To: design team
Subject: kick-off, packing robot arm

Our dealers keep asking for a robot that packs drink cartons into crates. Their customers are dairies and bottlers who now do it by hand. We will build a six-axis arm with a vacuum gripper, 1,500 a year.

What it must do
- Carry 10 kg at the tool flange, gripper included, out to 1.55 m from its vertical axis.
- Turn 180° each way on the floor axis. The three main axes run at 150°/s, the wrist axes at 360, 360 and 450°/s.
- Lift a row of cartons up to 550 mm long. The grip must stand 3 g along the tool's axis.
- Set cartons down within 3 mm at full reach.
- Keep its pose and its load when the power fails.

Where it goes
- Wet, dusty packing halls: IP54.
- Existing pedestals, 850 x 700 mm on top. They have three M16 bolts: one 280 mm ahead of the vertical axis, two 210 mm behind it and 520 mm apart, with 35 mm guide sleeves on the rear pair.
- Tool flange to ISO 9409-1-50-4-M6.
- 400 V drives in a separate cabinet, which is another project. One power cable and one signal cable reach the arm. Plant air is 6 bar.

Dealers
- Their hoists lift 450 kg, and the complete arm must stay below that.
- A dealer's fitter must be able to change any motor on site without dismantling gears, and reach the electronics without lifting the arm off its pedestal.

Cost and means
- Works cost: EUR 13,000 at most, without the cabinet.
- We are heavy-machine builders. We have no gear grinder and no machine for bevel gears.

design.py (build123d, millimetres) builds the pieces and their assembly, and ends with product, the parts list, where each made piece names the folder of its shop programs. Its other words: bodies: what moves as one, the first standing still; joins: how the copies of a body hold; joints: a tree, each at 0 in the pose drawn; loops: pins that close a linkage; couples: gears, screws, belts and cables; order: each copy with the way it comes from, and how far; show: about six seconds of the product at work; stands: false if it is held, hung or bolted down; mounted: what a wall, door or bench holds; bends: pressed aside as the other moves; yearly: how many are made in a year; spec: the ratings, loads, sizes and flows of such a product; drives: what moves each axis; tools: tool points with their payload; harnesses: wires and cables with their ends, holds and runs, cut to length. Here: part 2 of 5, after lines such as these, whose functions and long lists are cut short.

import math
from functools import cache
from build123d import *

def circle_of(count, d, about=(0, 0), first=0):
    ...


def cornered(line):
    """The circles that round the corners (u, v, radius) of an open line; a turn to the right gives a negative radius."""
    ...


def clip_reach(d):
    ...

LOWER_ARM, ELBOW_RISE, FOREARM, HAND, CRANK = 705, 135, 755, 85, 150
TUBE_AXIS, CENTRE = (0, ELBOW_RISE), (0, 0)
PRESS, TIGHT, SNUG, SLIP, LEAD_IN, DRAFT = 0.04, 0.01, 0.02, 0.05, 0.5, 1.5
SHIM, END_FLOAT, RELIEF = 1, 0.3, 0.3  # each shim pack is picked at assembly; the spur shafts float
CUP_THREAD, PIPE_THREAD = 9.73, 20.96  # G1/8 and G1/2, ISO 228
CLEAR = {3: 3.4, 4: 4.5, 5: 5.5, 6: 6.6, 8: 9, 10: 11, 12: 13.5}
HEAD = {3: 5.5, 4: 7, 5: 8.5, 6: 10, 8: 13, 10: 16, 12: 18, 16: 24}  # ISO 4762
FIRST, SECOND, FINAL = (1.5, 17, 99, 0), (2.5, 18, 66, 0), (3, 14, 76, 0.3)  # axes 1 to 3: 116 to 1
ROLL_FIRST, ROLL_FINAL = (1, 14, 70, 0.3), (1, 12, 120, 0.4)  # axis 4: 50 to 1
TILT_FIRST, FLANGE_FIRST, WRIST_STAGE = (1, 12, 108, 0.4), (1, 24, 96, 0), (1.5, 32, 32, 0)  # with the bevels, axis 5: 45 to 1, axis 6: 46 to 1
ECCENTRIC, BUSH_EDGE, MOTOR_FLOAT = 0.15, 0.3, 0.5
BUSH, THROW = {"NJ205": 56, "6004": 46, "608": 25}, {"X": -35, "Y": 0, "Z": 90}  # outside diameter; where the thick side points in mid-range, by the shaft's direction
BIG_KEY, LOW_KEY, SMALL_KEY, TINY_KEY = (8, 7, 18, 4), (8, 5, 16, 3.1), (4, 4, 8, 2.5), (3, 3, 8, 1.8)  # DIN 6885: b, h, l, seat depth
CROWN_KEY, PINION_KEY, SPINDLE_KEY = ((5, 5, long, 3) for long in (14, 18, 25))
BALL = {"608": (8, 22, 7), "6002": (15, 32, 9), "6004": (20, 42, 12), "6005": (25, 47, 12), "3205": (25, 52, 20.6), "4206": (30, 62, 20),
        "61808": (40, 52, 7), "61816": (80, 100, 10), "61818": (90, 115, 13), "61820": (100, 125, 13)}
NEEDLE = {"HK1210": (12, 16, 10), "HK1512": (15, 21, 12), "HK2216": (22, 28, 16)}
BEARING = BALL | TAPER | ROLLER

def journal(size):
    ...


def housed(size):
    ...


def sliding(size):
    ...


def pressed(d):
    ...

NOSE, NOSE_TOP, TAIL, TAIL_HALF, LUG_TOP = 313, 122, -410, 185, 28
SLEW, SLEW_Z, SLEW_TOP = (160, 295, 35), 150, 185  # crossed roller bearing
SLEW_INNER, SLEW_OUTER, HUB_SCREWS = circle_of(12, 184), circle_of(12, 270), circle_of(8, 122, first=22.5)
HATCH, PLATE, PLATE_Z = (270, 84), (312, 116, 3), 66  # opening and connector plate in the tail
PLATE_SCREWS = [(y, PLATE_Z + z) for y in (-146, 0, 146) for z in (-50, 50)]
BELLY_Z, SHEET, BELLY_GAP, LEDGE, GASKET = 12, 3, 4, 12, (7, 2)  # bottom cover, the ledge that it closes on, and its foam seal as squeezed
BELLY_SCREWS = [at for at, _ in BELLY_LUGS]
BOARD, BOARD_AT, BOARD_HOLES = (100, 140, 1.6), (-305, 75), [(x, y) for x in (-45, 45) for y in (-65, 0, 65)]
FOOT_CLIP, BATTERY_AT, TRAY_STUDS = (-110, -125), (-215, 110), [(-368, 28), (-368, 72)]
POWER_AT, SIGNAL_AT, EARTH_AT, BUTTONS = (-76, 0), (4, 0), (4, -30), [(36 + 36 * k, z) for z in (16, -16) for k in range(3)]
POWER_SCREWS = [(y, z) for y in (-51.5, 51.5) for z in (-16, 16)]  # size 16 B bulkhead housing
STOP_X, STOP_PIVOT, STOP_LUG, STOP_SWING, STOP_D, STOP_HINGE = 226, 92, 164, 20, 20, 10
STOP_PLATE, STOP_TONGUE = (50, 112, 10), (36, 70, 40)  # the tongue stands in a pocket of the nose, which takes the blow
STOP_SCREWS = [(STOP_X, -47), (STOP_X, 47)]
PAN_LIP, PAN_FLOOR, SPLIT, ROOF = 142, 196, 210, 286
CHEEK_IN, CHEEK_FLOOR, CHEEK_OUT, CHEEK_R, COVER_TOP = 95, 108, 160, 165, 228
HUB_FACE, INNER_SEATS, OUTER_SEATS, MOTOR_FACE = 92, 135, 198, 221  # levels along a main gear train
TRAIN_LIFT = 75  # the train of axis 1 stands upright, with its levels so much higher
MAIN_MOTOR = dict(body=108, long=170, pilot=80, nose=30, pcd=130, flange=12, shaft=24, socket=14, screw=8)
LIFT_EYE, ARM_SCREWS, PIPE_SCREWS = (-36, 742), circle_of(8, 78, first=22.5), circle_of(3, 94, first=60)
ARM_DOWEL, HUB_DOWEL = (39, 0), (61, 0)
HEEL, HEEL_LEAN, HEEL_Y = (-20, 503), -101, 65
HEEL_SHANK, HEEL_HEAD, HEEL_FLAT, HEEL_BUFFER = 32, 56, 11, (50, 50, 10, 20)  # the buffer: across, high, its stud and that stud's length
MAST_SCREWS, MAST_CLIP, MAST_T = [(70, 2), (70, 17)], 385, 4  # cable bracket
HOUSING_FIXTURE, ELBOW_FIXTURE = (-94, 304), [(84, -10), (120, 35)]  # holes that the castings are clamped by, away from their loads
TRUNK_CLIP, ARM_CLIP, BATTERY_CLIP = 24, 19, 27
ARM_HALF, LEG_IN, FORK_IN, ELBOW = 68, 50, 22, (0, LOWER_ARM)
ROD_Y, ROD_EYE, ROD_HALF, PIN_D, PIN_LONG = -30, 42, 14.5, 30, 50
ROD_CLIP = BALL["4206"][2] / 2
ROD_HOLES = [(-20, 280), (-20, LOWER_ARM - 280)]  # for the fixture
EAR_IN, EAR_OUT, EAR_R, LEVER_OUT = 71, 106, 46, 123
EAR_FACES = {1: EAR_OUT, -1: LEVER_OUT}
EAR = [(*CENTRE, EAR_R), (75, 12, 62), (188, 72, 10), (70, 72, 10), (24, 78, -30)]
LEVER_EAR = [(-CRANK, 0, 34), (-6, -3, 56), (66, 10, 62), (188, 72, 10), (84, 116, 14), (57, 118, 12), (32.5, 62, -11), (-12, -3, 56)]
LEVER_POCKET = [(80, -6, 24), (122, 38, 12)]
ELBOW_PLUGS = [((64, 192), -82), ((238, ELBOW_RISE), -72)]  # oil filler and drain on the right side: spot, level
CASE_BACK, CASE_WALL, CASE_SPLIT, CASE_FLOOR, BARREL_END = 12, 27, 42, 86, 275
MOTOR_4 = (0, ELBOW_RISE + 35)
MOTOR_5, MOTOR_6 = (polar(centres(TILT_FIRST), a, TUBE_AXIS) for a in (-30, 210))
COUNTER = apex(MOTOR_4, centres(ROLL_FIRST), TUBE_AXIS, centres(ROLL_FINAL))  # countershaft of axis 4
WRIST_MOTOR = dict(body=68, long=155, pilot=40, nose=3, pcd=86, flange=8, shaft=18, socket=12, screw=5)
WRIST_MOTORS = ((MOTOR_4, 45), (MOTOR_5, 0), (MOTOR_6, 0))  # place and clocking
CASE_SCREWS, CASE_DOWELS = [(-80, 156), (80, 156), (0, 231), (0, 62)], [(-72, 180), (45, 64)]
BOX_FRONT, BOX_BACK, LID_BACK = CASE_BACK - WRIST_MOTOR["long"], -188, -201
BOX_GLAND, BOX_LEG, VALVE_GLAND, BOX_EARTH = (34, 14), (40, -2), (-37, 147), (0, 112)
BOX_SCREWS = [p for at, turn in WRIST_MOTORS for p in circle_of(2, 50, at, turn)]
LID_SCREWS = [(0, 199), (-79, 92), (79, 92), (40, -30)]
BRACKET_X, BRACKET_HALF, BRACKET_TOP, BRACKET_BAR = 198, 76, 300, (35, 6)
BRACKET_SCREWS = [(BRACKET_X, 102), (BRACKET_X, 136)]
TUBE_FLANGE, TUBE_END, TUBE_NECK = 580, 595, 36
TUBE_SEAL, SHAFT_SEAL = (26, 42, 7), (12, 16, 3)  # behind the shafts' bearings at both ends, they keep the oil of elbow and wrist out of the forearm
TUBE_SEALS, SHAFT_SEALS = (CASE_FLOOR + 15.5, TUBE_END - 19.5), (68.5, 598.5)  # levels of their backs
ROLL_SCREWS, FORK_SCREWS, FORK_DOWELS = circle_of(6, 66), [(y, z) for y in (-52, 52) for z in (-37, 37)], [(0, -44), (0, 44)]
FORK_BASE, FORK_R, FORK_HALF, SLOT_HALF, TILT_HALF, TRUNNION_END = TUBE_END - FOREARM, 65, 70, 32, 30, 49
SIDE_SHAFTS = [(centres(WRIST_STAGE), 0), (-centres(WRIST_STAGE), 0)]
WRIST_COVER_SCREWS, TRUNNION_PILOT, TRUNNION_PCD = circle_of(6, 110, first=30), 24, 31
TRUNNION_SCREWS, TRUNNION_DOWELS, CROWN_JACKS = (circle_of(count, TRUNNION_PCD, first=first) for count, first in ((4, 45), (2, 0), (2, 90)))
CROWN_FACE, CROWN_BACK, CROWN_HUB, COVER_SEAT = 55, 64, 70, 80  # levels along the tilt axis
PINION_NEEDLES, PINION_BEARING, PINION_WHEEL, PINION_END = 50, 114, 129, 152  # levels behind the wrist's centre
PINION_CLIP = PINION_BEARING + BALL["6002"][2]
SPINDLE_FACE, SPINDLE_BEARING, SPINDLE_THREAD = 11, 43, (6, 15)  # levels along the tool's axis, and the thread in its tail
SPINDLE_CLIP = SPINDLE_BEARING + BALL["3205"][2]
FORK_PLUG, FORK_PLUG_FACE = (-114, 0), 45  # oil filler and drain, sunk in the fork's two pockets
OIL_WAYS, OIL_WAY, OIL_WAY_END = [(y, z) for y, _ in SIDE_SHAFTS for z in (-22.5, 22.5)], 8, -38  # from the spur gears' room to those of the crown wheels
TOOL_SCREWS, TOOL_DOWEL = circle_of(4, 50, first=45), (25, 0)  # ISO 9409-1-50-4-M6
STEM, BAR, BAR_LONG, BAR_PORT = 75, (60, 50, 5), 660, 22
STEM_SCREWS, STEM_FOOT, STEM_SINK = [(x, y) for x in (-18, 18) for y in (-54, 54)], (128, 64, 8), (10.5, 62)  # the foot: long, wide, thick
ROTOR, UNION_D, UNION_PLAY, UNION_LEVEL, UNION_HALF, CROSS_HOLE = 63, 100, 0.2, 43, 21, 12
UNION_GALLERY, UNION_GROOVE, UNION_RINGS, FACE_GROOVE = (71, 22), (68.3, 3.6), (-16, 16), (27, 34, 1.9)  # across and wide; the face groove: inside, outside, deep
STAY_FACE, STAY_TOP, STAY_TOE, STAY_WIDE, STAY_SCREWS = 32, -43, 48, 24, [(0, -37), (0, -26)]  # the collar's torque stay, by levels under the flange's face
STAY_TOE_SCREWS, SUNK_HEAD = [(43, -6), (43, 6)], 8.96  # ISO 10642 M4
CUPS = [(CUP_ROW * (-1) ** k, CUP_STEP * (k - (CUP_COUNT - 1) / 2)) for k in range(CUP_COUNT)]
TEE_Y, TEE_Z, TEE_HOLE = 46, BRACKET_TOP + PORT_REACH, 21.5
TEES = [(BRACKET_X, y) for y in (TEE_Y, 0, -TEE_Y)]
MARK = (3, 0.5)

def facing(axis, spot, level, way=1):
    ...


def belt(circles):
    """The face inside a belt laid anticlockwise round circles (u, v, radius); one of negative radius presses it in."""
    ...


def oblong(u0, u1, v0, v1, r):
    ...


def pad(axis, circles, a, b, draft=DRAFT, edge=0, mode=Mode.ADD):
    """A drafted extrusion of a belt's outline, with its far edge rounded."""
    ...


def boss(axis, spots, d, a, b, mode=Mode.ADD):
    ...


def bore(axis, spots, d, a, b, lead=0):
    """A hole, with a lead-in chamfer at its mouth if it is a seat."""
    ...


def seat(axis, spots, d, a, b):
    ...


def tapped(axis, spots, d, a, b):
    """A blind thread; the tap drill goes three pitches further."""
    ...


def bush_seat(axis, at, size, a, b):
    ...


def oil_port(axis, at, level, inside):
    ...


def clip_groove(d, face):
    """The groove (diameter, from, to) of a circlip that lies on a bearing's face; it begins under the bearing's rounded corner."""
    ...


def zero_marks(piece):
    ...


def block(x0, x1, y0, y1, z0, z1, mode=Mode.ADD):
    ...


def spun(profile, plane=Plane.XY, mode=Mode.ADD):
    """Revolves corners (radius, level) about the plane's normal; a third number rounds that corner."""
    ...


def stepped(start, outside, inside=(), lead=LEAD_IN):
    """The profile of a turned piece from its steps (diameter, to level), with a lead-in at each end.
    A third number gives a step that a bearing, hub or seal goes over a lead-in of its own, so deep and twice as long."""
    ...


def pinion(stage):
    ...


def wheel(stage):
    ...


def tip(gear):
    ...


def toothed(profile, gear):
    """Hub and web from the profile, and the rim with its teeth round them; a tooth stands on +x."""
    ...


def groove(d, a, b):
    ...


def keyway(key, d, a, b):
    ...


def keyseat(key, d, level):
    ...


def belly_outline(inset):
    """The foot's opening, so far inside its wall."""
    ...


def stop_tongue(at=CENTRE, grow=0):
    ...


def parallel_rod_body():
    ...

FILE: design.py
@cache
def make_parallel_rod():
    with BuildPart() as rod:
        add(parallel_rod_body())
        seat("Y", [CENTRE, ELBOW], housed("4206"), 15, -10)
        bore("Y", [CENTRE, ELBOW], 55, 15, -15)
        bore("Y", ROD_HOLES, CLEAR[6], 15, -15)
        bore("Y", [CENTRE, ELBOW], *clip_groove(62, ROD_CLIP))  # DIN 472 groove
    return rod.part


def case_outline():
    return [(*MOTOR_5, 52), (*COUNTER, 48), (0, 150, 90), (-COUNTER[0], COUNTER[1], 48), (*MOTOR_6, 52)]


def lever_ear():
    """Thickest at the bearing, it thins toward the rod's pin and toward the barrel."""
    with BuildPart() as beam:
        pad("Y", LEVER_EAR, -EAR_IN, -LEVER_OUT, 2)
        with BuildSketch():
            add(belt([(-CRANK - 45, -EAR_IN - 15, 10), *cornered([(-CRANK - 45, -EAR_IN - 25), (-55, 3 - LEVER_OUT, 100), (62, 3 - LEVER_OUT, 100), (210, -EAR_IN - 10)]), (210, -EAR_IN, 10), (0, 0, 10)]))
        extrude(amount=ELBOW_RISE, both=True, mode=Mode.INTERSECT)
        outside = beam.faces().filter_by(lambda face: face.normal_at().Y < -0.9)
        fillet([edge for edge in outside.edges() if sum(edge in face.edges() for face in outside) == 1], 6)
        pad("Y", LEVER_POCKET, -LEVER_OUT, -EAR_IN - 14, 8, 5, Mode.SUBTRACT)
    return beam.part


@cache
def elbow_housing_body():
    with BuildPart() as body:
        spun([(0, 90), (71, 90), (69, 222), (74.5, 228, 6), (74.5, 262, 14), (68, BARREL_END), (0, BARREL_END)], facing("X", TUBE_AXIS, 0))
        pad("X", case_outline(), CASE_SPLIT, 99, 3, 12)
        for side in (1, -1):
            pad("Y", [(96, 74, 9), (212, 77, 9), (212, 150, 9), (96, 158, 9)], 0, side * BRACKET_HALF, 2, 6)
        pad("Y", EAR, EAR_IN, EAR_IN + 17, 3, 7)
        pad("Y", [(*CENTRE, EAR_R - 2)], EAR_IN + 5, EAR_OUT, 3)
        add(lever_ear())
        pad("Y", [(*CENTRE, EAR_R - 2)], 6 - LEVER_OUT, -LEVER_OUT, 3)
        pad("Y", [(-CRANK, 0, 33), (-85, 6, 14)], -EAR_IN - 2, ROD_Y - 19, 3, 3)
        boss("Y", [(-CRANK, 0)], 54, ROD_Y - 21, ROD_Y - 16)
        pad("Y", oblong(CASE_SPLIT + 2, 84, 45, 66, 8), -EAR_IN - 4, EAR_IN + 4, 0)  # ties the ears together
    return body.part


def case_rooms(a, b):
    for spots, d in (([TUBE_AXIS], 130), ([COUNTER], 77), ([MOTOR_5, MOTOR_6], 46), ([(-COUNTER[0], COUNTER[1] + 5)], 54)):
        boss("X", spots, d, a, b)


@cache
def elbow_housing_room():
    with BuildPart() as room:
        case_rooms(CASE_SPLIT - 8, CASE_FLOOR)
        spun([(0, 80), (46, 80), (46, 102), (60, 110, 5), (60, 232, 5), (53, 242), (53, BARREL_END + 8), (0, BARREL_END + 8)], facing("X", TUBE_AXIS, 0))
    return room.part


@cache
def make_elbow_housing():
    with BuildPart() as housing:
        add(elbow_housing_body())
        add(elbow_housing_room(), mode=Mode.SUBTRACT)
        seat("X", [TUBE_AXIS], housed("61816"), CASE_FLOOR, CASE_FLOOR + BALL["61816"][2])
        bush_seat("X", COUNTER, "608", CASE_FLOOR, CASE_FLOOR + BALL["608"][2])
        bore("X", [COUNTER], 17, CASE_FLOOR, CASE_FLOOR + 8)
        tapped("X", CASE_SCREWS, 6, CASE_SPLIT, CASE_SPLIT + 16)
        bore("X", CASE_DOWELS, 6, CASE_SPLIT, CASE_SPLIT + 8)
        seat("X", [TUBE_AXIS], 120, BARREL_END, BARREL_END - 13)  # lip seal
        bore("X", [TUBE_AXIS], housed("61818"), BARREL_END, BARREL_END - 27)
        for side, face in EAR_FACES.items():
            seat("Y", [CENTRE], housed("32006"), side * face, side * (EAR_IN + 6))
            bore("Y", [CENTRE], 45, side * face, side * EAR_IN)  # lip seal
            tapped("Y", BRACKET_SCREWS, 6, side * BRACKET_HALF, side * (BRACKET_HALF - 10))
        seat("Y", [(-CRANK, 0)], PIN_D, ROD_Y - 16, ROD_Y + 9 - PIN_LONG)
        bore("Y", [(-CRANK, 0)], 10, -LEVER_OUT, ROD_Y)
        bore("Y", ELBOW_FIXTURE, CLEAR[6], -LEVER_OUT, EAR_OUT)
        for at, level in ELBOW_PLUGS:
            oil_port("Y", at, level, level + 22)
        zero_marks("Elbow housing")
    return housing.part


@cache
def gear_case_body():
    with BuildPart() as body:
        pad("X", case_outline(), CASE_SPLIT, CASE_BACK, 3, 3)
        pad("X", [(-46, 211, 14), (-20, 221, 12)], CASE_BACK + 3, CASE_BACK - 13, 14, 4)
        pad("X", [(20, 221, 12), (46, 211, 14)], CASE_BACK + 3, CASE_BACK - 13, 14, 4)
    return body.part


@cache
def gear_case_room():
    with BuildPart() as room:
        case_rooms(CASE_WALL, CASE_SPLIT + 8)
    return room.part


@cache
def make_gear_case():
    with BuildPart() as case:
        add(gear_case_body())
        add(gear_case_room(), mode=Mode.SUBTRACT)
        for at, turn in WRIST_MOTORS:
            seat("X", [at], WRIST_MOTOR["pilot"] + MOTOR_FLOAT, CASE_BACK, CASE_SPLIT)
            tapped("X", circle_of(4, WRIST_MOTOR["pcd"], at, 45 + turn), 5, CASE_BACK, CASE_BACK + 9.5)
        bush_seat("X", COUNTER, "608", CASE_WALL, CASE_WALL - BALL["608"][2] - END_FLOAT)
        bore("X", [COUNTER], 17, CASE_WALL, CASE_WALL - 8)
        bore("X", CASE_SCREWS, CLEAR[6], CASE_BACK, CASE_SPLIT)
        bore("X", CASE_DOWELS, 6, CASE_SPLIT, CASE_SPLIT - 9)
    return case.part


def box_outline(inset=0):
    return [(u, v, r - inset) for u, v, r in [(*BOX_LEG, 37), (*MOTOR_5, 38), (*MOTOR_4, 37), (*MOTOR_6, 38), (-14, 51, -16)]]


@cache
def connection_box_body():
    with BuildPart() as body:
        pad("X", box_outline(), BOX_BACK, BOX_FRONT, edge=3)
    return body.part


@cache
def connection_box_room():
    with BuildPart() as room:
        pad("X", box_outline(4.5), BOX_BACK - 6, BOX_FRONT - 5, edge=2)
        for at in LID_SCREWS:
            pad("X", [(*at, 7)], BOX_FRONT, BOX_BACK - 8, mode=Mode.SUBTRACT)
    return room.part


@cache
def make_connection_box():
    with BuildPart() as box:
        add(connection_box_body())
        add(connection_box_room(), mode=Mode.SUBTRACT)
        bore("X", [MOTOR_4, MOTOR_5, MOTOR_6], 34, BOX_FRONT, BOX_FRONT - 5)
        bore("X", [BOX_GLAND], 32.5, BOX_FRONT, BOX_FRONT - 5)
        bore("X", [VALVE_GLAND], 12.5, BOX_FRONT, BOX_FRONT - 5)
        bore("X", BOX_SCREWS, CLEAR[4], BOX_FRONT, BOX_FRONT - 5)
        bore("X", [BOX_EARTH], 4, BOX_FRONT, BOX_FRONT - 5)  # kept free of paint
        tapped("X", LID_SCREWS, 4, BOX_BACK, BOX_BACK + 10)
    return box.part


@cache
def box_lid_body():
    with BuildPart() as body:
        pad("X", box_outline(), BOX_BACK, LID_BACK, 3, 6)
    return body.part


@cache
def box_lid_room():
    with BuildPart() as room:
        pad("X", box_outline(4.5), BOX_BACK + 6, LID_BACK + 5, 3, 3)
        for at in LID_SCREWS:
            pad("X", [(*at, 8)], LID_BACK, BOX_BACK + 8, 3, mode=Mode.SUBTRACT)
    return room.part


@cache
def make_box_lid():
    with BuildPart() as lid:
        add(box_lid_body())
        add(box_lid_room(), mode=Mode.SUBTRACT)
        bore("X", LID_SCREWS, CLEAR[4], BOX_BACK, LID_BACK)
        bore("X", LID_SCREWS, 8, LID_BACK, BOX_BACK - 8)
    return lid.part


def fork_base():
    return oblong(-81, 81, -56, 56, 42)


TUBE_SEATS = [(54 - SLIP, CASE_FLOOR), (journal("61816"), CASE_FLOOR + 10, LEAD_IN), (86, BARREL_END - 29),
              (journal("61818"), BARREL_END - 14 + SHIM, LEAD_IN), (100, BARREL_END + 2, 1)]


@cache
def forearm_tube_body():
    along = facing("X", CENTRE, 0)
    with BuildPart() as body:
        spun(stepped(CASE_FLOOR - 4, TUBE_SEATS)[:-3] + [(50, BARREL_END + 2), (54, BARREL_END + 2), (47, TUBE_FLANGE - 60), (48.5, TUBE_FLANGE - 58),
                                                         (48.5, TUBE_FLANGE - 5, 10), (51, TUBE_FLANGE + 2), (0, TUBE_FLANGE + 2), (0, CASE_FLOOR - 4)], along)
        pad("Z", oblong(TUBE_FLANGE - 36, TUBE_FLANGE - 8, -25, 25, 3), -50, -46.5, 20, mode=Mode.SUBTRACT)  # flat under the collar
        pad("X", fork_base(), TUBE_END, TUBE_FLANGE, 3, 3)
    return body.part


@cache
def forearm_tube_room():
    r, rear, front = TUBE_NECK / 2, TUBE_SEALS[0] + 2, TUBE_SEALS[1] - 2
    with BuildPart() as room:
        spun([(0, 70), (r, 70), (r, rear), (38, 116, 6), (38, BARREL_END - 14, 10), (48.5, BARREL_END + 14, 10), (41.8, TUBE_FLANGE - 60), (41.5, front - 3, 6), (r, front), (r, TUBE_END + 8), (0, TUBE_END + 8)], facing("X", CENTRE, 0))
    return room.part


@cache
def make_forearm_tube():
    with BuildPart() as tube:
        add(forearm_tube_body())
        add(forearm_tube_room(), mode=Mode.SUBTRACT)
        seat("X", [CENTRE], housed("6005"), CASE_FLOOR - 4, CASE_FLOOR + 8)
        seat("X", [CENTRE], housed("6005"), TUBE_END, TUBE_END - 12)
        for mouth, back in zip((CASE_FLOOR + 8, TUBE_END - 12), TUBE_SEALS):
            seat("X", [CENTRE], TUBE_SEAL[1], mouth, back)
        tapped("X", ROLL_SCREWS, 5, CASE_FLOOR, CASE_FLOOR + 12)
        bore("X", FORK_SCREWS, CLEAR[8], TUBE_END, TUBE_FLANGE)
        bore("X", FORK_DOWELS, 6, TUBE_END, TUBE_END - 8)
        zero_marks("Forearm tube")
    return tube.part


@cache
def wrist_fork_body():
    with BuildPart() as body:
        for side in (1, -1):
            pad("Y", [(*CENTRE, FORK_R + 2), (FORK_BASE + 50, 24, 26), (FORK_BASE + 50, -24, 26)], 0, side * FORK_HALF, edge=5)
            pad("Y", [(-72, 0, 7), (FORK_BASE + 30, 0, 11)], side * (FORK_HALF - 2), side * (FORK_HALF + 9), 12, 3)
        pad("X", fork_base(), FORK_BASE, FORK_BASE + 42, 1, 4)
    return body.part


@cache
def wrist_fork_room():
    with BuildPart() as room:
        pad("Y", [(-92, -90, 5), (90, -90, 5), (90, 90, 5), (-92, 90, 5), (-62, 0, -18)], -SLOT_HALF, SLOT_HALF, 0)
        for side in (1, -1):
            pad("Z", [(FORK_BASE + 38, -21, 5), (-106, -12, 5), (-106, 12, 5), (FORK_BASE + 38, 21, 5)], side * 62, side * 47, 5)
        boss("X", [CENTRE], 48, FORK_BASE - 8, FORK_BASE + 40)
        pad("X", oblong(-27, 27, -34, 34, 14), FORK_BASE + 30, -98, 0, 6)
        for side in (1, -1):
            spun([(0, SLOT_HALF - 2), (20, SLOT_HALF - 2), (20, 45), (31, 45), (32, SLOT_HALF + 4.5), (46, SLOT_HALF + 4.5), (46, FORK_HALF + 8), (0, FORK_HALF + 8)], facing("Y", CENTRE, 0, side))
    return room.part


@cache
def make_wrist_fork():
    with BuildPart() as fork:
        add(wrist_fork_body())
        add(wrist_fork_room(), mode=Mode.SUBTRACT)
        for side in (1, -1):
            seat("Y", [CENTRE], 98, side * FORK_HALF, side * 48)
            seat("Y", [CENTRE], housed("61808"), side * 45, side * 38)
            bore("Y", [CENTRE], 47, side * 45, side * SLOT_HALF)  # lip seal
            tapped("Y", WRIST_COVER_SCREWS, 4, side * FORK_HALF, side * (FORK_HALF - 10))
            oil_port("Z", FORK_PLUG, side * FORK_PLUG_FACE, 0)
        bore("X", OIL_WAYS, OIL_WAY, FORK_BASE + 33, OIL_WAY_END)
        bore("X", [CENTRE], 55, FORK_BASE, FORK_BASE + 33)  # spur gears
        bore("X", SIDE_SHAFTS, 55, FORK_BASE, FORK_BASE + 33)
        seat("X", SIDE_SHAFTS, sliding("6002"), FORK_BASE + 33, -PINION_BEARING)
        across, near, far = clip_groove(32, PINION_CLIP)
        bore("X", SIDE_SHAFTS, across, -far, -near)
        bore("X", SIDE_SHAFTS, NEEDLE["HK2216"][1] + 0.5, FORK_BASE, -PINION_NEEDLES - 18)  # guides the needle cup to its seat
        bore("X", SIDE_SHAFTS, housed("HK2216"), FORK_BASE, -PINION_NEEDLES)
        bore("X", SIDE_SHAFTS, 22.5, FORK_BASE, -38)
        tapped("X", FORK_SCREWS, 8, FORK_BASE, FORK_BASE + 18)
        bore("X", FORK_DOWELS, 6, FORK_BASE, FORK_BASE + 9)
        zero_marks("Wrist fork")
    return fork.part


# ================================================================ turned pieces: profile, then teeth, keyways and holes
# Levels are those of the train that the piece belongs to
FIXED_WHEEL = stepped(SLEW_TOP - 7, [(90 - TIGHT, SLEW_TOP - 2), (150, 212, 2), (tip(wheel(FINAL)), 248)], [(74, 224), (90, 234, LEAD_IN), (190, 248)])
SHOULDER_WHEEL = stepped(INNER_SEATS, [(112, 137), (tip(wheel(FINAL)), 173)], [(58, CHEEK_OUT), (190, 173)])
SHOULDER_SHAFT = stepped(HUB_FACE - 6, [(50 - SLIP, HUB_FACE), (journal("32920"), INNER_SEATS, 1.5), (58 - TIGHT, OUTER_SEATS - SHIM, LEAD_IN), (50 - TIGHT, 217)])
SLOW_SHAFT = stepped(120, [(journal("NJ205"), INNER_SEATS), (31, 136), (tip(pinion(FINAL)), 174), (30 + pressed(30), OUTER_SEATS, 0.3), (journal("NJ205"), 213)])
SLOW_WHEEL = stepped(174, [(44, 176), (tip(wheel(SECOND)), 196), (41, OUTER_SEATS)], [(30, OUTER_SEATS)])
FAST_SHAFT = stepped(123, [(journal("6004"), INNER_SEATS), (24, 149), (25 + pressed(25), 174, 0.3), (tip(pinion(SECOND)), 197), (25, OUTER_SEATS), (journal("6004"), 210)])
FAST_WHEEL = stepped(149, [(42, 156), (tip(wheel(FIRST)), 172), (38, 174)], [(25, 174)])
ROLL_WHEEL = stepped(67, [(tip(wheel(ROLL_FINAL)), 83), (86, CASE_FLOOR)], [(78, 74), (42, CASE_FLOOR - 4 - RELIEF), (54, CASE_FLOOR)])  # it seats on the tube's shoulder, clear of the spigot's end
COUNTER_JOURNAL = BALL["608"][0] - TIGHT  # g6: the bearings are pressed into their bushes, and the shaft goes in by hand
COUNTERSHAFT = stepped(20, [(COUNTER_JOURNAL, CASE_WALL), (10 + pressed(10), 40, 0.3), (13, 43), (10, 66), (tip(pinion(ROLL_FINAL)), 84), (10, CASE_FLOOR), (COUNTER_JOURNAL, 93)])
COUNTER_WHEEL = stepped(CASE_WALL, [(17, 29), (tip(wheel(ROLL_FIRST)), 38), (17, 40)], [(10, 40)])
INNER_WHEEL = stepped(40, [(22, 41), (tip(wheel(FLANGE_FIRST)), 51), (22, 53.8)], [(12 + TIGHT, 53.8)])
HOLLOW_WHEEL = stepped(54, [(tip(wheel(TILT_FIRST)), 64), (38, CASE_FLOOR - 4)], [(38, 57.3), (25 + SNUG, CASE_FLOOR - 4)])
HOLLOW_SHAFT = stepped(54, [(journal("6005"), CASE_FLOOR + 8), (26, TUBE_END - 12), (journal("6005"), 613)], [(housed("HK1210"), SHAFT_SEALS[0]), (15, SHAFT_SEALS[1]), (housed("HK1210"), 613)])
INNER_SHAFT = stepped(36, [(12, 630)])
HOLLOW_PINION = stepped(TUBE_END, [(38, 603), (tip(pinion(WRIST_STAGE)), 613)], [(journal("6005") - pressed(25), 613)])
INNER_PINION = stepped(613.2, [(22, 616), (tip(pinion(WRIST_STAGE)), 626)], [(12 - pressed(12), 626)])
WRIST_WHEEL = stepped(0, [(tip(wheel(WRIST_STAGE)), 10), (28, PINION_END - PINION_WHEEL)], [(15, PINION_END - PINION_WHEEL)])  # its end screw draws it on
PINION_SPACER = stepped(PINION_CLIP, [(21, PINION_WHEEL)], [(15.2, PINION_WHEEL)], 0.3)
TRUNNION = [(TRUNNION_PILOT - TIGHT, TILT_HALF), (journal("61808"), 45 + SHIM, LEAD_IN)]
DRIVE_TRUNNION = stepped(TILT_HALF - 3, TRUNNION + [(45, CROWN_FACE - SHIM), (40 - TIGHT, CROWN_FACE + 2, 0.3), (20, CROWN_HUB), (15 - TIGHT, COVER_SEAT)])
HOLLOW_TRUNNION = stepped(TILT_HALF - 3, TRUNNION + [(45, TRUNNION_END)], [(16, 36), (housed("HK1512"), TRUNNION_END)])
TOOL_FLANGE = stepped(SPINDLE_FACE + 1, [(17 + TIGHT, SPINDLE_BEARING - 2.5), (journal("3205"), 63.6, LEAD_IN), (32, 64.5), (40, 76, 1), (63, HAND)],
                      [(0, HAND - 6), (31.5, HAND)], 0.3)  # ISO 9409-1-50
PIVOT_PIN = stepped(0, [(PIN_D - 0.02, PIN_LONG), (37, PIN_LONG + 5)], [(CLEAR[10], PIN_LONG - 6), (18, PIN_LONG + 5)])
ELBOW_CAP = [(0, EAR_OUT - 6), (27, EAR_OUT - 6), (27.5 + PRESS, EAR_OUT - 5), (27.5 + PRESS, EAR_OUT), (42, EAR_OUT), (42, EAR_OUT + 6, 4), (0, EAR_OUT + 6)]
WRIST_COVER = [(46.5, 65), (48.5, 65), (49 - SLIP / 2, 65.5), (49 - SLIP / 2, FORK_HALF), (60.5, FORK_HALF), (60.5, 76, 2), (44, 78), (28, 85), (27, 94, 3), (0, 94),
               (0, 82), (13, 82), (13, COVER_SEAT), (housed("6002") / 2, COVER_SEAT), (housed("6002") / 2, 71.5), (16.5, 71), (46.5, 71)]
TILT_HOUSING = [(0, -33), (38, -33, 24), (38, 18, 10), (33, 34), (33, 73), (32, 74), (26.5, 74), (26, 73.5), (26, SPINDLE_BEARING), (24, SPINDLE_BEARING), (24, -20), (0, -20)]
CABLE_PIPE, PIPE_GROOVE = stepped(195, [(70, 276), (76 - SLIP, 296), (106, 302)], [(62, 302)], 1.5), (71.2, 284, 288)
STOP_PIN = stepped(-11, [(STOP_D, 90)], lead=1.5)  # a crash at full speed and reach, 420 J, bends it by 24 degrees at 32 kN; it is then renewed
POST_R, POST_START, POST_END = (HEEL_SHANK + pressed(HEEL_SHANK)) / 2, HEEL_Y - 27, CHEEK_OUT - 2
BUFFER_POST = [(0, POST_START), (HEEL_HEAD / 2 - 1, POST_START), (HEEL_HEAD / 2, POST_START + 1), (HEEL_HEAD / 2, CHEEK_IN - 3), (POST_R, CHEEK_IN - 3, 3),
               (POST_R, POST_END - 2), (POST_R - 1, POST_END), (0, POST_END)]
POST_FLATS = [(HEEL_SHANK / 2 + 4, CHEEK_IN), (HEEL_FLAT, CHEEK_IN - 4.5)]  # height over its axis, and end
GRIPPER_STEM = stepped(-5, [(31.5 - SLIP, 0), (ROTOR, STEM - STEM_FOOT[2], 1), (STEM_FOOT[0], STEM)], [(0, UNION_LEVEL - 8), (BAR_PORT, STEM)])
UNION_COLLAR = stepped(-UNION_HALF, [(UNION_D, UNION_HALF)], [(ROTOR + UNION_PLAY, UNION_HALF)])
SPINDLE_GROOVE, SHAFT_GROOVE, HOLLOW_GROOVE, CROSS_GROOVE = clip_groove(52, SPINDLE_CLIP), (11.5, 38.9, 40), (23.9, 56, 57.3), (14.3, 52.9, 54)  # DIN 472, DIN 471
PINION_GROOVE = (SHAFT_GROOVE[0], 626.3, 627.4)  # DIN 471: its circlip keeps the pinion on the inner shaft, and the shaft from sliding back
KEYSEATS = {"slow": (BIG_KEY, 30, 186), "fast": (BIG_KEY, 25, 161), "counter": (TINY_KEY, 10, 33.5), "hollow rear": (LOW_KEY, 25, 73.5), "hollow front": (LOW_KEY, 25, 603.5),
            "inner rear": (SMALL_KEY, 12, 47), "inner front": (SMALL_KEY, 12, 619.5), "bevel": (PINION_KEY, 15, 139.5), "crown": (CROWN_KEY, 15, 62.5), "spindle": (SPINDLE_KEY, 17, 26.5)}


def turned(profile, gear=None, way=None, seats=(), holes=()):
    """A turned piece with its teeth, its keyway, its key seats and its holes (spots, diameter, from, to)."""
    with BuildPart() as piece:
        if gear:
            toothed(profile, gear)
        else:
            spun(profile)
        if way:
            keyway(*KEYSEATS[way][:2], min(p[1] for p in profile), max(p[1] for p in profile))
        for name in seats:
            keyseat(*KEYSEATS[name])
        for hole in holes:
            bore("Z", *hole)
    return piece.part


def make_fixed_wheel():
    with BuildPart() as gear:
        add(turned(FIXED_WHEEL, wheel(FINAL)))
        tapped("Z", HUB_SCREWS, 12, SLEW_TOP - 2, SLEW_TOP + 22)
        bore("Z", [HUB_DOWEL], 10, SLEW_TOP - 2, SPLIT + 2)
    return gear.part


ARM_HOLES = [(ARM_SCREWS, CLEAR[12], HUB_FACE, CHEEK_OUT), ([ARM_DOWEL], 10, HUB_FACE, CHEEK_OUT)]

TRUNNION_HOLES = [(TRUNNION_SCREWS, CLEAR[5], TILT_HALF, CROWN_BACK), (TRUNNION_DOWELS, 5, TILT_HALF, TILT_HALF + 7)]


def make_shoulder_wheel():
    return turned(SHOULDER_WHEEL, wheel(FINAL), holes=ARM_HOLES)


def make_shoulder_shaft():
    return turned(SHOULDER_SHAFT, holes=ARM_HOLES)


def make_slow_pinion_shaft():
    return turned(SLOW_SHAFT, pinion(FINAL), seats=["slow"])


def make_slow_wheel():
    return turned(SLOW_WHEEL, wheel(SECOND), "slow")


def make_fast_pinion_shaft():
    return turned(FAST_SHAFT, pinion(SECOND), seats=["fast"])


def make_fast_wheel():
    return turned(FAST_WHEEL, wheel(FIRST), "fast")


def make_roll_wheel():
    return turned(ROLL_WHEEL, wheel(ROLL_FINAL), holes=[(ROLL_SCREWS, CLEAR[5], CASE_SPLIT, CASE_FLOOR)])


def make_countershaft():
    return turned(COUNTERSHAFT, pinion(ROLL_FINAL), seats=["counter"])


def make_counter_wheel():
    return turned(COUNTER_WHEEL, wheel(ROLL_FIRST), "counter")


def make_inner_shaft_wheel():
    return turned(INNER_WHEEL, wheel(FLANGE_FIRST), "inner rear")


def make_hollow_shaft_wheel():
    return turned(HOLLOW_WHEEL, wheel(TILT_FIRST), "hollow rear")


def make_hollow_shaft():
    with BuildPart() as shaft:
        add(turned(HOLLOW_SHAFT, seats=["hollow rear", "hollow front"]))
        groove(*HOLLOW_GROOVE)
    return shaft.part


def make_inner_shaft():
    with BuildPart() as shaft:
        add(turned(INNER_SHAFT, seats=["inner rear", "inner front"]))
        groove(*SHAFT_GROOVE)
        groove(*PINION_GROOVE)
    return shaft.part


def make_hollow_shaft_pinion():
    return turned(HOLLOW_PINION, pinion(WRIST_STAGE), "hollow front")


def make_inner_shaft_pinion():
    return turned(INNER_PINION, pinion(WRIST_STAGE), "inner front")


def make_wrist_wheel():
    return turned(WRIST_WHEEL, wheel(WRIST_STAGE), "bevel")


def make_pinion_spacer():
    return turned(PINION_SPACER)


def make_drive_trunnion():
    return turned(DRIVE_TRUNNION, holes=TRUNNION_HOLES + [(TRUNNION_DOWELS, 5, CROWN_BACK, CROWN_FACE - 4)])


def make_hollow_trunnion():
    return turned(HOLLOW_TRUNNION, holes=TRUNNION_HOLES)


def make_tool_flange():
    with BuildPart() as flange:
        spun(TOOL_FLANGE)
        keyseat(*KEYSEATS["spindle"])
        tapped("Z", [CENTRE], SPINDLE_THREAD[0], TOOL_FLANGE[0][1], TOOL_FLANGE[0][1] + SPINDLE_THREAD[1])
        zero_marks("Tool flange")
        bore("Z", TOOL_SCREWS + [TOOL_DOWEL], 6, HAND, HAND - 9)
    return flange.part


def make_tilt_housing():
    with BuildPart() as housing:
        spun(TILT_HOUSING)
        bore("Z", [CENTRE], *SPINDLE_GROOVE)
        bore("Z", [CENTRE], 14, TILT_HOUSING[0][1], 0)
        for side in (1, -1):
            block(-40, 40, side * TILT_HALF, side * 40, -40, HAND, Mode.SUBTRACT)
            seat("Y", [CENTRE], TRUNNION_PILOT, side * TILT_HALF, 0)
            bore("Y", TRUNNION_SCREWS, 5, side * TILT_HALF, 0)
            bore("Y", TRUNNION_DOWELS, 5, side * TILT_HALF, side * (TILT_HALF - 6))
        block(-STAY_FACE, -40, -40, 40, HAND + STAY_TOP - 1, HAND, Mode.SUBTRACT)
        bore("X", [(y, HAND + z) for y, z in STAY_SCREWS], 4, -STAY_FACE, 0)
        zero_marks("Tilt housing")
    return housing.part


def make_pivot_pin():
    return turned(PIVOT_PIN)


def make_elbow_cap():
    return turned(ELBOW_CAP)


def make_wrist_cover():
    return turned(WRIST_COVER, holes=[(WRIST_COVER_SCREWS, CLEAR[4], FORK_HALF, 80), (WRIST_COVER_SCREWS, 8, FORK_HALF + 3, 80)])


def make_cable_pipe():
    with BuildPart() as pipe:
        spun(CABLE_PIPE)
        groove(*PIPE_GROOVE)
        bore("Z", PIPE_SCREWS, CLEAR[6], ROOF, ROOF + 20)
    return pipe.part


def make_gripper_stem():
    (long, wide, thick), (inside, outside, deep) = STEM_FOOT, FACE_GROOVE
    with BuildPart() as stem:
        spun(GRIPPER_STEM)
        for side in (1, -1):
            block(side * wide / 2, side * long, -long, long, STEM - thick, STEM, Mode.SUBTRACT)
        bore("Z", TOOL_SCREWS + STEM_SCREWS, CLEAR[6], 0, STEM)
        bore("Z", TOOL_SCREWS, *STEM_SINK, STEM)
        bore("Z", [TOOL_DOWEL], 6, 0, 10)
        for axis in "XY":
            bore(axis, [(0, UNION_LEVEL)], CROSS_HOLE, -ROTOR, ROTOR)
        spun(stepped(STEM - deep, [(outside, STEM)], [(inside, STEM)], 0), mode=Mode.SUBTRACT)
    return stem.part


def make_union_collar():
    with BuildPart() as collar:
        spun(UNION_COLLAR)
        for (d, wide), levels in ((UNION_GALLERY, [0]), (UNION_GROOVE, UNION_RINGS)):
            for level in levels:
                bore("Z", [CENTRE], d, level - wide / 2, level + wide / 2)
        bore("Y", [CENTRE], PIPE_THREAD, -UNION_D, UNION_D)
        tapped("Z", STAY_TOE_SCREWS, 4, -UNION_HALF, 13 - UNION_HALF)
    return collar.part


def make_stop_pin():
    with BuildPart() as pin:
        spun(STOP_PIN)
        bore("X", [CENTRE], CLEAR[STOP_HINGE], -STOP_D, STOP_D)
    return pin.part


def make_buffer_post():
    """It is drawn into the cheek by the thread in its tail, over retaining compound"""
    with BuildPart() as post:
        spun(BUFFER_POST)
        for flat, end in POST_FLATS:
            block(flat, HEEL_HEAD, -HEEL_HEAD, HEEL_HEAD, POST_START, end, Mode.SUBTRACT)
        tapped("X", [(0, HEEL_Y)], HEEL_BUFFER[2], HEEL_FLAT, HEEL_FLAT - HEEL_BUFFER[3] - 3)
        tapped("Z", [CENTRE], 12, POST_END, POST_END - 20)
    return post.part


def bush_bore(size):
    return sliding(size) if size == "6004" else housed(size)


def bush_outside(size):
    return stepped(0, [(BUSH[size] - SNUG, BEARING[size][2])], lead=BUSH_EDGE)


def eccentric_bush(size):
    """The bore lies on the origin. A hole for the hook key marks the thick side."""
    wide = BEARING[size][2]
    with BuildPart() as bush:
        spun(bush_outside(size), Plane((ECCENTRIC, 0, 0)))
        for mouth in (0, wide):
            bore("Z", [CENTRE], bush_bore(size), mouth, wide / 2, BUSH_EDGE)
        bore("X", [(0, wide / 2)], MARK[0], 0, BUSH[size])
    return bush.part


def make_slow_shaft_bush():
    return eccentric_bush("NJ205")


def make_fast_shaft_bush():
    return eccentric_bush("6004")


def make_countershaft_bush():
    return eccentric_bush("608")


def shaft_end(motor):
    return -motor["nose"] - 10


def cross_pin(motor):
    return (4 if motor is MAIN_MOTOR else 3), shaft_end(motor) + 5  # diameter, level


def pinion_profile(motor, gear, neck, near, far):
    """A neck that is thinner than the shank is the hob's run-out, and swells into it on a long cone; a thicker one tapers into it."""
    shank, mouth = motor["socket"] - SNUG, shaft_end(motor)
    profile = stepped(-far, [(tip(gear), -near), (shank, mouth + 2 * motor["socket"])])
    if neck:
        blend = [(neck / 2, HOB_RUN_OUT - near), (shank / 2, HOB_RUN_OUT + NECK_CONE - near)] if neck < shank else [(neck / 2, mouth - 2), (shank / 2 + 1, mouth - 2), (shank / 2, mouth)]
        profile[3:4] = [(neck / 2, -near), *blend]
    return profile


# motor, teeth, neck, and where the teeth begin and end ahead of the motor's flange
# That of axis 5 overhangs most: its peak torque bends the shank with 60 MPa
MOTOR_PINIONS = {"main": (MAIN_MOTOR, pinion(FIRST), 21, 48, 66), 4: (WRIST_MOTOR, pinion(ROLL_FIRST), None, 16.5, 27),
                 5: (WRIST_MOTOR, pinion(TILT_FIRST), 10, 41.5, 53), 6: (WRIST_MOTOR, pinion(FLANGE_FIRST), None, 28.5, 40)}
HOB_RUN_OUT, NECK_CONE = 11, 6


def motor_pinion(motor, gear, neck, near, far):
    """Its shank is bonded into the motor's shaft with retaining compound, and pinned."""
    d, level = cross_pin(motor)
    with BuildPart() as piece:
        toothed(pinion_profile(motor, gear, neck, near, far), gear)
        bore("X", [(0, level)], d, -motor["socket"], motor["socket"])
    return piece.part


def make_main_motor_pinion():
    return motor_pinion(*MOTOR_PINIONS["main"])


def make_roll_motor_pinion():
    return motor_pinion(*MOTOR_PINIONS[4])


def make_tilt_motor_pinion():
    return motor_pinion(*MOTOR_PINIONS[5])


def make_flange_motor_pinion():
    return motor_pinion(*MOTOR_PINIONS[6])


# ================================================================ milled, sawn and laser-cut pieces
STOP_RISE = NOSE_TOP + STOP_PLATE[2] - STOP_PIVOT
STOP_SLOT = (STOP_D + 0.5, round(2 * STOP_RISE * math.tan(math.radians(STOP_SWING)) + STOP_D / math.cos(math.radians(STOP_SWING)), 1), STOP_D / 2)


def make_stop_holder():
    with BuildPart() as holder:
        Box(*STOP_PLATE, align=(Align.CENTER, Align.CENTER, Align.MIN))
        pad("Z", stop_tongue(), 0, -STOP_TONGUE[2], 0)
        with BuildSketch():
            RectangleRounded(*STOP_SLOT)  # the pin tips from one end of it to the other
        extrude(amount=STOP_TONGUE[2], both=True, mode=Mode.SUBTRACT)
        bore("X", [(0, STOP_PIVOT - NOSE_TOP)], STOP_HINGE, -STOP_TONGUE[0], STOP_TONGUE[0])
        bore("Z", [(0, y) for _, y in STOP_SCREWS], CLEAR[8], 0, STOP_PLATE[2])
    return holder.part


BRACKET_FOOT, BRACKET_BEND = 88, 9


def make_hose_bracket():
    wide, thick = BRACKET_BAR
    with BuildPart() as bracket:
        with BuildSketch(Plane.YZ.offset(BRACKET_X - wide / 2)):
            RectangleRounded(2 * (BRACKET_HALF + thick), 2 * BRACKET_TOP, BRACKET_BEND + thick)
            RectangleRounded(2 * BRACKET_HALF, 2 * (BRACKET_TOP - thick), BRACKET_BEND, mode=Mode.SUBTRACT)
        extrude(amount=wide)
        split(bisect_by=Plane.XY.offset(BRACKET_FOOT))
        bore("Y", BRACKET_SCREWS, 7, -2 * BRACKET_HALF, 2 * BRACKET_HALF)
        bore("Z", TEES, TEE_HOLE, BRACKET_TOP, BRACKET_TOP - thick)
    return bracket.part


def make_torque_stay():
    seat_level = UNION_LEVEL - UNION_HALF
    with BuildPart() as stay:
        with BuildSketch(Plane.XZ):
            with BuildLine():
                for inset in (0, SHEET):
                    FilletPolyline((STAY_FACE + inset, STAY_TOP), (STAY_FACE + inset, seat_level - inset), (STAY_TOE, seat_level - inset), radius=2 * SHEET - inset)
                Line((STAY_FACE, STAY_TOP), (STAY_FACE + SHEET, STAY_TOP))
                Line((STAY_TOE, seat_level), (STAY_TOE, seat_level - SHEET))
            make_face()
        extrude(amount=STAY_WIDE / 2, both=True)
        with Locations([facing("X", at, STAY_FACE + SHEET) for at in STAY_SCREWS]):
            CounterSinkHole(CLEAR[4] / 2, SUNK_HEAD / 2, SHEET, 90)
        bore("Z", STAY_TOE_SCREWS, CLEAR[4], seat_level - SHEET, seat_level)
    return stay.part


MAST_FACE, MAST_FOOT = -TRUNK_CLIP / 2 - 2, (56, 84, 27)
MAST_FLAG = [(84, 30), (38, 100), (-8, 100), (-8, 78), (20, 78), (56, 22)]


def make_cable_bracket():
    back, front, toe = MAST_FOOT
    with BuildPart() as bracket:
        with BuildSketch(Plane.YZ.offset(back)):
            with BuildLine():
                FilletPolyline((toe, MAST_T), (MAST_FACE, MAST_T), (MAST_FACE, 3 * MAST_T), radius=MAST_T)
                FilletPolyline((toe, 0), (MAST_FACE - MAST_T, 0), (MAST_FACE - MAST_T, 3 * MAST_T), radius=2 * MAST_T)
                Line((toe, 0), (toe, MAST_T))
                Line((MAST_FACE, 3 * MAST_T), (MAST_FACE - MAST_T, 3 * MAST_T))
            make_face()
        extrude(amount=front - back)
        with BuildSketch(Plane.XZ.offset(-MAST_FACE)):
            Polygon((back, 3 * MAST_T), (front, 3 * MAST_T), *MAST_FLAG, align=None)
        extrude(amount=MAST_T)
        bore("Z", MAST_SCREWS, CLEAR[6], 0, MAST_T)
        bore("Y", [(clip_reach(TRUNK_CLIP), MAST_CLIP - MOTOR_FACE - TRAIN_LIFT)], 6, MAST_FACE, MAST_FACE - MAST_T)
    return bracket.part


def make_connector_plate():
    with BuildPart() as plate:
        with BuildSketch():
            RectangleRounded(*PLATE[:2], 8)
            with Locations(POWER_AT):
                RectangleRounded(86, 36, 2, mode=Mode.SUBTRACT)
        extrude(amount=SHEET)
        bore("Z", [(y, z - PLATE_Z) for y, z in PLATE_SCREWS], CLEAR[6], 0, SHEET)
        bore("Z", [(POWER_AT[0] + y, z) for y, z in POWER_SCREWS], CLEAR[4], 0, SHEET)
        bore("Z", [EARTH_AT], 6, 0, SHEET)
        bore("Z", [SIGNAL_AT], 20.2, 0, SHEET)
        bore("Z", BUTTONS, 12.2, 0, SHEET)
    return plate.part


BOARD_POSTS = [(BOARD_AT[0] + x, BOARD_AT[1] + y) for x, y in BOARD_HOLES]
CLIP_STUD, BATTERY_STUD = [(x, y - clip_reach(d)) for (x, y), d in ((FOOT_CLIP, TRUNK_CLIP), (BATTERY_AT, BATTERY_CLIP))]


def make_bottom_cover():
    outline = belly_outline(BELLY_GAP)
    with BuildPart() as cover:
        extrude(outline, SHEET)
        bore("Z", BELLY_SCREWS, CLEAR[6], 0, SHEET)
        bore("Z", [CLIP_STUD, *TRAY_STUDS], 6, 0, SHEET)
    return cover.part


def make_board_tray():  # board and battery come out on it through the hatch
    with BuildPart() as tray:
        with BuildSketch():
            add(belt(oblong(-360, BATTERY_AT[0] + 30, BOARD_AT[1] - BOARD[1] / 2 - 2, BOARD_AT[1] + BOARD[1] / 2 + 2, 5)))
            add(belt(oblong(-377, -340, 15, 85, 5)))
        extrude(amount=SHEET)
        bore("Z", TRAY_STUDS, 7, 0, SHEET)
        bore("Z", [BATTERY_STUD], 6, 0, SHEET)
        bore("Z", BOARD_POSTS, 5.4, 0, SHEET)
    return tray.part


def make_measuring_board():
    with BuildPart() as board:
        with BuildSketch():
            Rectangle(*BOARD[:2])
        extrude(amount=BOARD[2])
        bore("Z", BOARD_HOLES, 3.2, 0, BOARD[2])
    return board.part


def make_gripper_bar():
    wide, high, wall = BAR
    with BuildPart() as bar:
        with BuildSketch(Plane.XZ):
            Rectangle(wide, high)
            Rectangle(wide - 2 * wall, high - 2 * wall, mode=Mode.SUBTRACT)
        extrude(amount=BAR_LONG / 2, both=True)
        bore("Z", STEM_SCREWS, 9, 0, -high)  # rivet nuts
        bore("Z", [CENTRE], BAR_PORT, 0, -high)
        bore("Z", CUPS, CUP_THREAD, 0, high)
    return bar.part


# ================================================================ bought parts
def hexagon(across, a, b, mode=Mode.ADD):
    with BuildSketch(Plane.XY.offset(a)) as flats:
        RegularPolygon(across / 2, 6, major_radius=False)
    extrude(flats.sketch, b - a, mode=mode)


def make_cap_screw(d, long):
    with BuildPart() as screw:
        spun(stepped(-long, [(d, 0), (HEAD[d], d)], lead=0.07 * d))
        hexagon({3: 2.5, 4: 3, 5: 4, 6: 5}.get(d, d - 2), 0.45 * d, d, Mode.SUBTRACT)
    return screw.part


def make_sunk_screw(d, long):
    with BuildPart() as screw:
        spun([(0, -long), (0.4 * d, -long), (d / 2, 0.1 * d - long), (d / 2, (d - SUNK_HEAD) / 2), (SUNK_HEAD / 2, 0), (0, 0)])
        hexagon(2.5, -0.45 * d, 0, Mode.SUBTRACT)
    return screw.part


def make_nut(d, across, high):
    with BuildPart() as nut:
        hexagon(across, 0, high)
        bore("Z", [CENTRE], d, 0, high)
    return nut.part


def make_lock_nut(d, across, high, collar):
    with BuildPart() as nut:
        add(make_nut(d, across, high))
        add(make_ring(d, 0.9 * across, collar))
    return nut.part


def make_clinch_stud():  # its head and ribs sink flush into the sheet, and are drawn as a tight shank
    return turned(stepped(0, [(6 + 2 * PRESS, SHEET), (6, 15)], lead=0.3))


def make_rivet_nut():  # the fold that setting raises behind the wall is left out
    return turned(stepped(-23, [(9 + 2 * PRESS, 0)], [(0, -20), (6, 0)], 0.3))


def make_pipe_grommet():  # a hole for each cable, drawn as one
    return turned([(TRUNK_CLIP / 2, -10), (30.5, -10), (32.6, -6), (32.6, 0), (35, 0), (35, 3), (TRUNK_CLIP / 2, 3)])


def make_cover_gasket():
    strip = belly_outline(BELLY_GAP + 0.5) - belly_outline(BELLY_GAP + 0.5 + GASKET[0])
    with BuildPart() as gasket:
        extrude(strip, 1.5 * GASKET[1])
    return gasket.part


def make_stop_boot():  # it covers the slot, and sets the pin upright again
    r = STOP_D / 2 - 0.6
    return turned([(r, 0), (24, 0), (24, 8, 3), (19.5, 8), (19.5, 16, 3), (15, 16), (15, 24, 3), (r, 24)])


GREASE_NIPPLE_D = 6  # thread, major diameter
GREASE_NIPPLE_DEEP = 5.5  # length of the thread
GREASE_NIPPLE_AF = 7  # hexagon, across flats
GREASE_NIPPLE_BODY = 3  # height of the hexagon
GREASE_NIPPLE_ANGLE = 0  # the head's lean from the thread's axis
GREASE_NIPPLE_Z = 3  # height at which the head's axis leaves the thread's
GREASE_NIPPLE_OUT = 0  # along the head's axis to its foot
GREASE_NIPPLE_HEAD = 6.5  # diameter of the head's bead, which the coupler grips


def make_grease_nipple_nipple():
    lean = math.radians(GREASE_NIPPLE_ANGLE)
    along = (math.sin(lean), 0, math.cos(lean))
    with BuildPart() as nipple:
        Cylinder(GREASE_NIPPLE_D / 2, GREASE_NIPPLE_DEEP, align=(Align.CENTER, Align.CENTER, Align.MAX))
        chamfer(nipple.edges().group_by(Axis.Z)[0], 0.6)
        with BuildSketch():
            RegularPolygon(GREASE_NIPPLE_AF / 2, 6, major_radius=False, rotation=30)  # a flat faces +x
        extrude(amount=GREASE_NIPPLE_BODY)
        with BuildSketch(Plane(origin=(0, 0, GREASE_NIPPLE_Z), x_dir=(along[2], 0, -along[0]), z_dir=(0, -1, 0))):  # half the head
            f = GREASE_NIPPLE_OUT
            Polygon((0, 0), (3, 0), (3, f), (2.45, f + 1.4), (2.45, f + 2.8), (GREASE_NIPPLE_HEAD / 2, f + 3.8), (GREASE_NIPPLE_HEAD / 2, f + 4.9), (1.6, f + 7.5), (0, f + 7.5), align=None)
        revolve(axis=Axis((0, 0, GREASE_NIPPLE_Z), along))
        with Locations(Plane(origin=(0, 0, GREASE_NIPPLE_Z), x_dir=(along[2], 0, -along[0]), z_dir=along).offset(GREASE_NIPPLE_OUT + 7.5)):
            Cylinder(1, 1, mode=Mode.SUBTRACT)
            with Locations((0, 0, -0.9)):
                Sphere(0.9)  # the ball that closes it
        with Locations((0, 0, -GREASE_NIPPLE_DEEP)):
            Cylinder(1.25, GREASE_NIPPLE_DEEP + GREASE_NIPPLE_Z, align=(Align.CENTER, Align.CENTER, Align.MIN), mode=Mode.SUBTRACT)
    return nipple.part


def make_shim(d, outside):
    return make_ring(d + 0.1, outside - 0.2, SHIM)


def make_ring(inside, outside, wide):
    return turned([(inside / 2, 0), (outside / 2, 0), (outside / 2, wide), (inside / 2, wide)])


def make_dowel(d, long):
    return turned(stepped(0, [(d, long)], lead=d / 10))


def make_diamond_pin(d, long, shank=8):
    """Beyond its shank it is 0.04 under size and relieved to two lands, which lie on y."""
    with BuildPart() as pin:
        spun(stepped(0, [(d + SNUG, shank), (d - 2 * SNUG, long)], lead=d / 10))
        with BuildSketch(Plane.XY.offset(shank)):
            Circle(d)
            Polygon((0.32 * d, 0), (0, 0.6 * d), (-0.32 * d, 0), (0, -0.6 * d), align=None, mode=Mode.SUBTRACT)
        extrude(amount=long, mode=Mode.SUBTRACT)
    return pin.part


def make_key(key):
    with BuildPart() as piece:
        with BuildSketch(Plane.YZ):
            SlotOverall(key[2], key[0], rotation=90)
        extrude(amount=key[1])
    return piece.part


def make_circlip(d, groove, thick):
    with BuildPart() as clip:
        add(make_ring(0.88 * d, groove, thick))
        block(0, d, -0.08 * d, 0.08 * d, 0, thick, Mode.SUBTRACT)
    return clip.part


def make_shaft_circlip(d, low, high):
    with BuildPart() as clip:
        add(make_ring(d, 1.35 * d, high - low - 0.1))
        block(0, d, -1, 1, 0, high - low, Mode.SUBTRACT)
    return clip.part


def make_o_ring(d, cord):
    with BuildPart() as ring:
        Torus((d + cord) / 2, cord / 2)
    return ring.part


def make_ball_ring(size, outer):
    """The row of balls is drawn as one ridge on the inner ring"""
    r, big, wide = size[0] / 2, size[1] / 2, size[2]
    mid, ball, rim = (r + big) / 2, min(0.27 * (big - r), 0.35 * wide), 0.3 * (big - r)
    with BuildPart() as ring:
        add(make_ring(2 * (big - rim), 2 * big, wide) if outer else make_ring(2 * r, 2 * (r + rim), wide))
        with Locations((0, 0, wide / 2)):
            Torus(mid, ball + 0.04 * outer, mode=Mode.SUBTRACT if outer else Mode.ADD)
    return ring.part


def make_roller_ring(size, outer):
    """The inner ring's one rib lies at level 0; the rollers are drawn as one ridge in the outer ring"""
    r, high, wide = size[0] / 2, (size[1] - size[0]) / 2, size[2]
    track, rib = r + 0.24 * high, 0.2 * wide
    if outer:
        return turned(stepped(0, [(size[1], wide)], [(2 * r + 1.4 * high, rib), (2 * track + SNUG, wide - rib), (2 * r + 1.4 * high, wide)]))
    return turned(stepped(0, [(2 * track + 3, rib - END_FLOAT / 2), (2 * track, wide)], [(size[0], wide)]))


def make_taper_ring(size, outer):
    """The outer ring's back lies at level 0; the rollers are drawn as one cone on the inner ring"""
    r, high, wide = size[0] / 2, (size[1] - size[0]) / 2, size[2]
    cup = [(0.62, 0), (1, 0), (1, 0.8), (0.86, 0.8)]
    cone = [(0, 0.06), (0.25, 0.06), (0.25, 0.15), (0.662, 0.15), (0.842, 0.75), (0.4, 0.85), (0.4, 1), (0, 1)]
    return turned([(r + a * high, b * wide) for a, b in (cup if outer else cone)])


def make_lip_seal(d, outside, wide):
    """The air side lies at level 0."""
    section = [(0.93, 0), (1, 0.1), (1, 0.9), (0.93, 1), (0.72, 1), (0.72, 0.28), (0.4, 0.28), (0.36, 0.5), (0.48, 0.66), (0.38, 0.95), (0.25, 0.95), (0, 0.72), (0.22, 0.28), (0.24, 0)]
    return turned([(d / 2 + a * (outside - d) / 2, b * wide) for a, b in section])


def motor_room(m):
    """Radius of the stator's bore, and the levels where winding, brake and resolver begin and end."""
    return 0.28 * m["body"], [round(k * m["long"]) for k in (0.1, 0.6, 0.76, 0.9)]
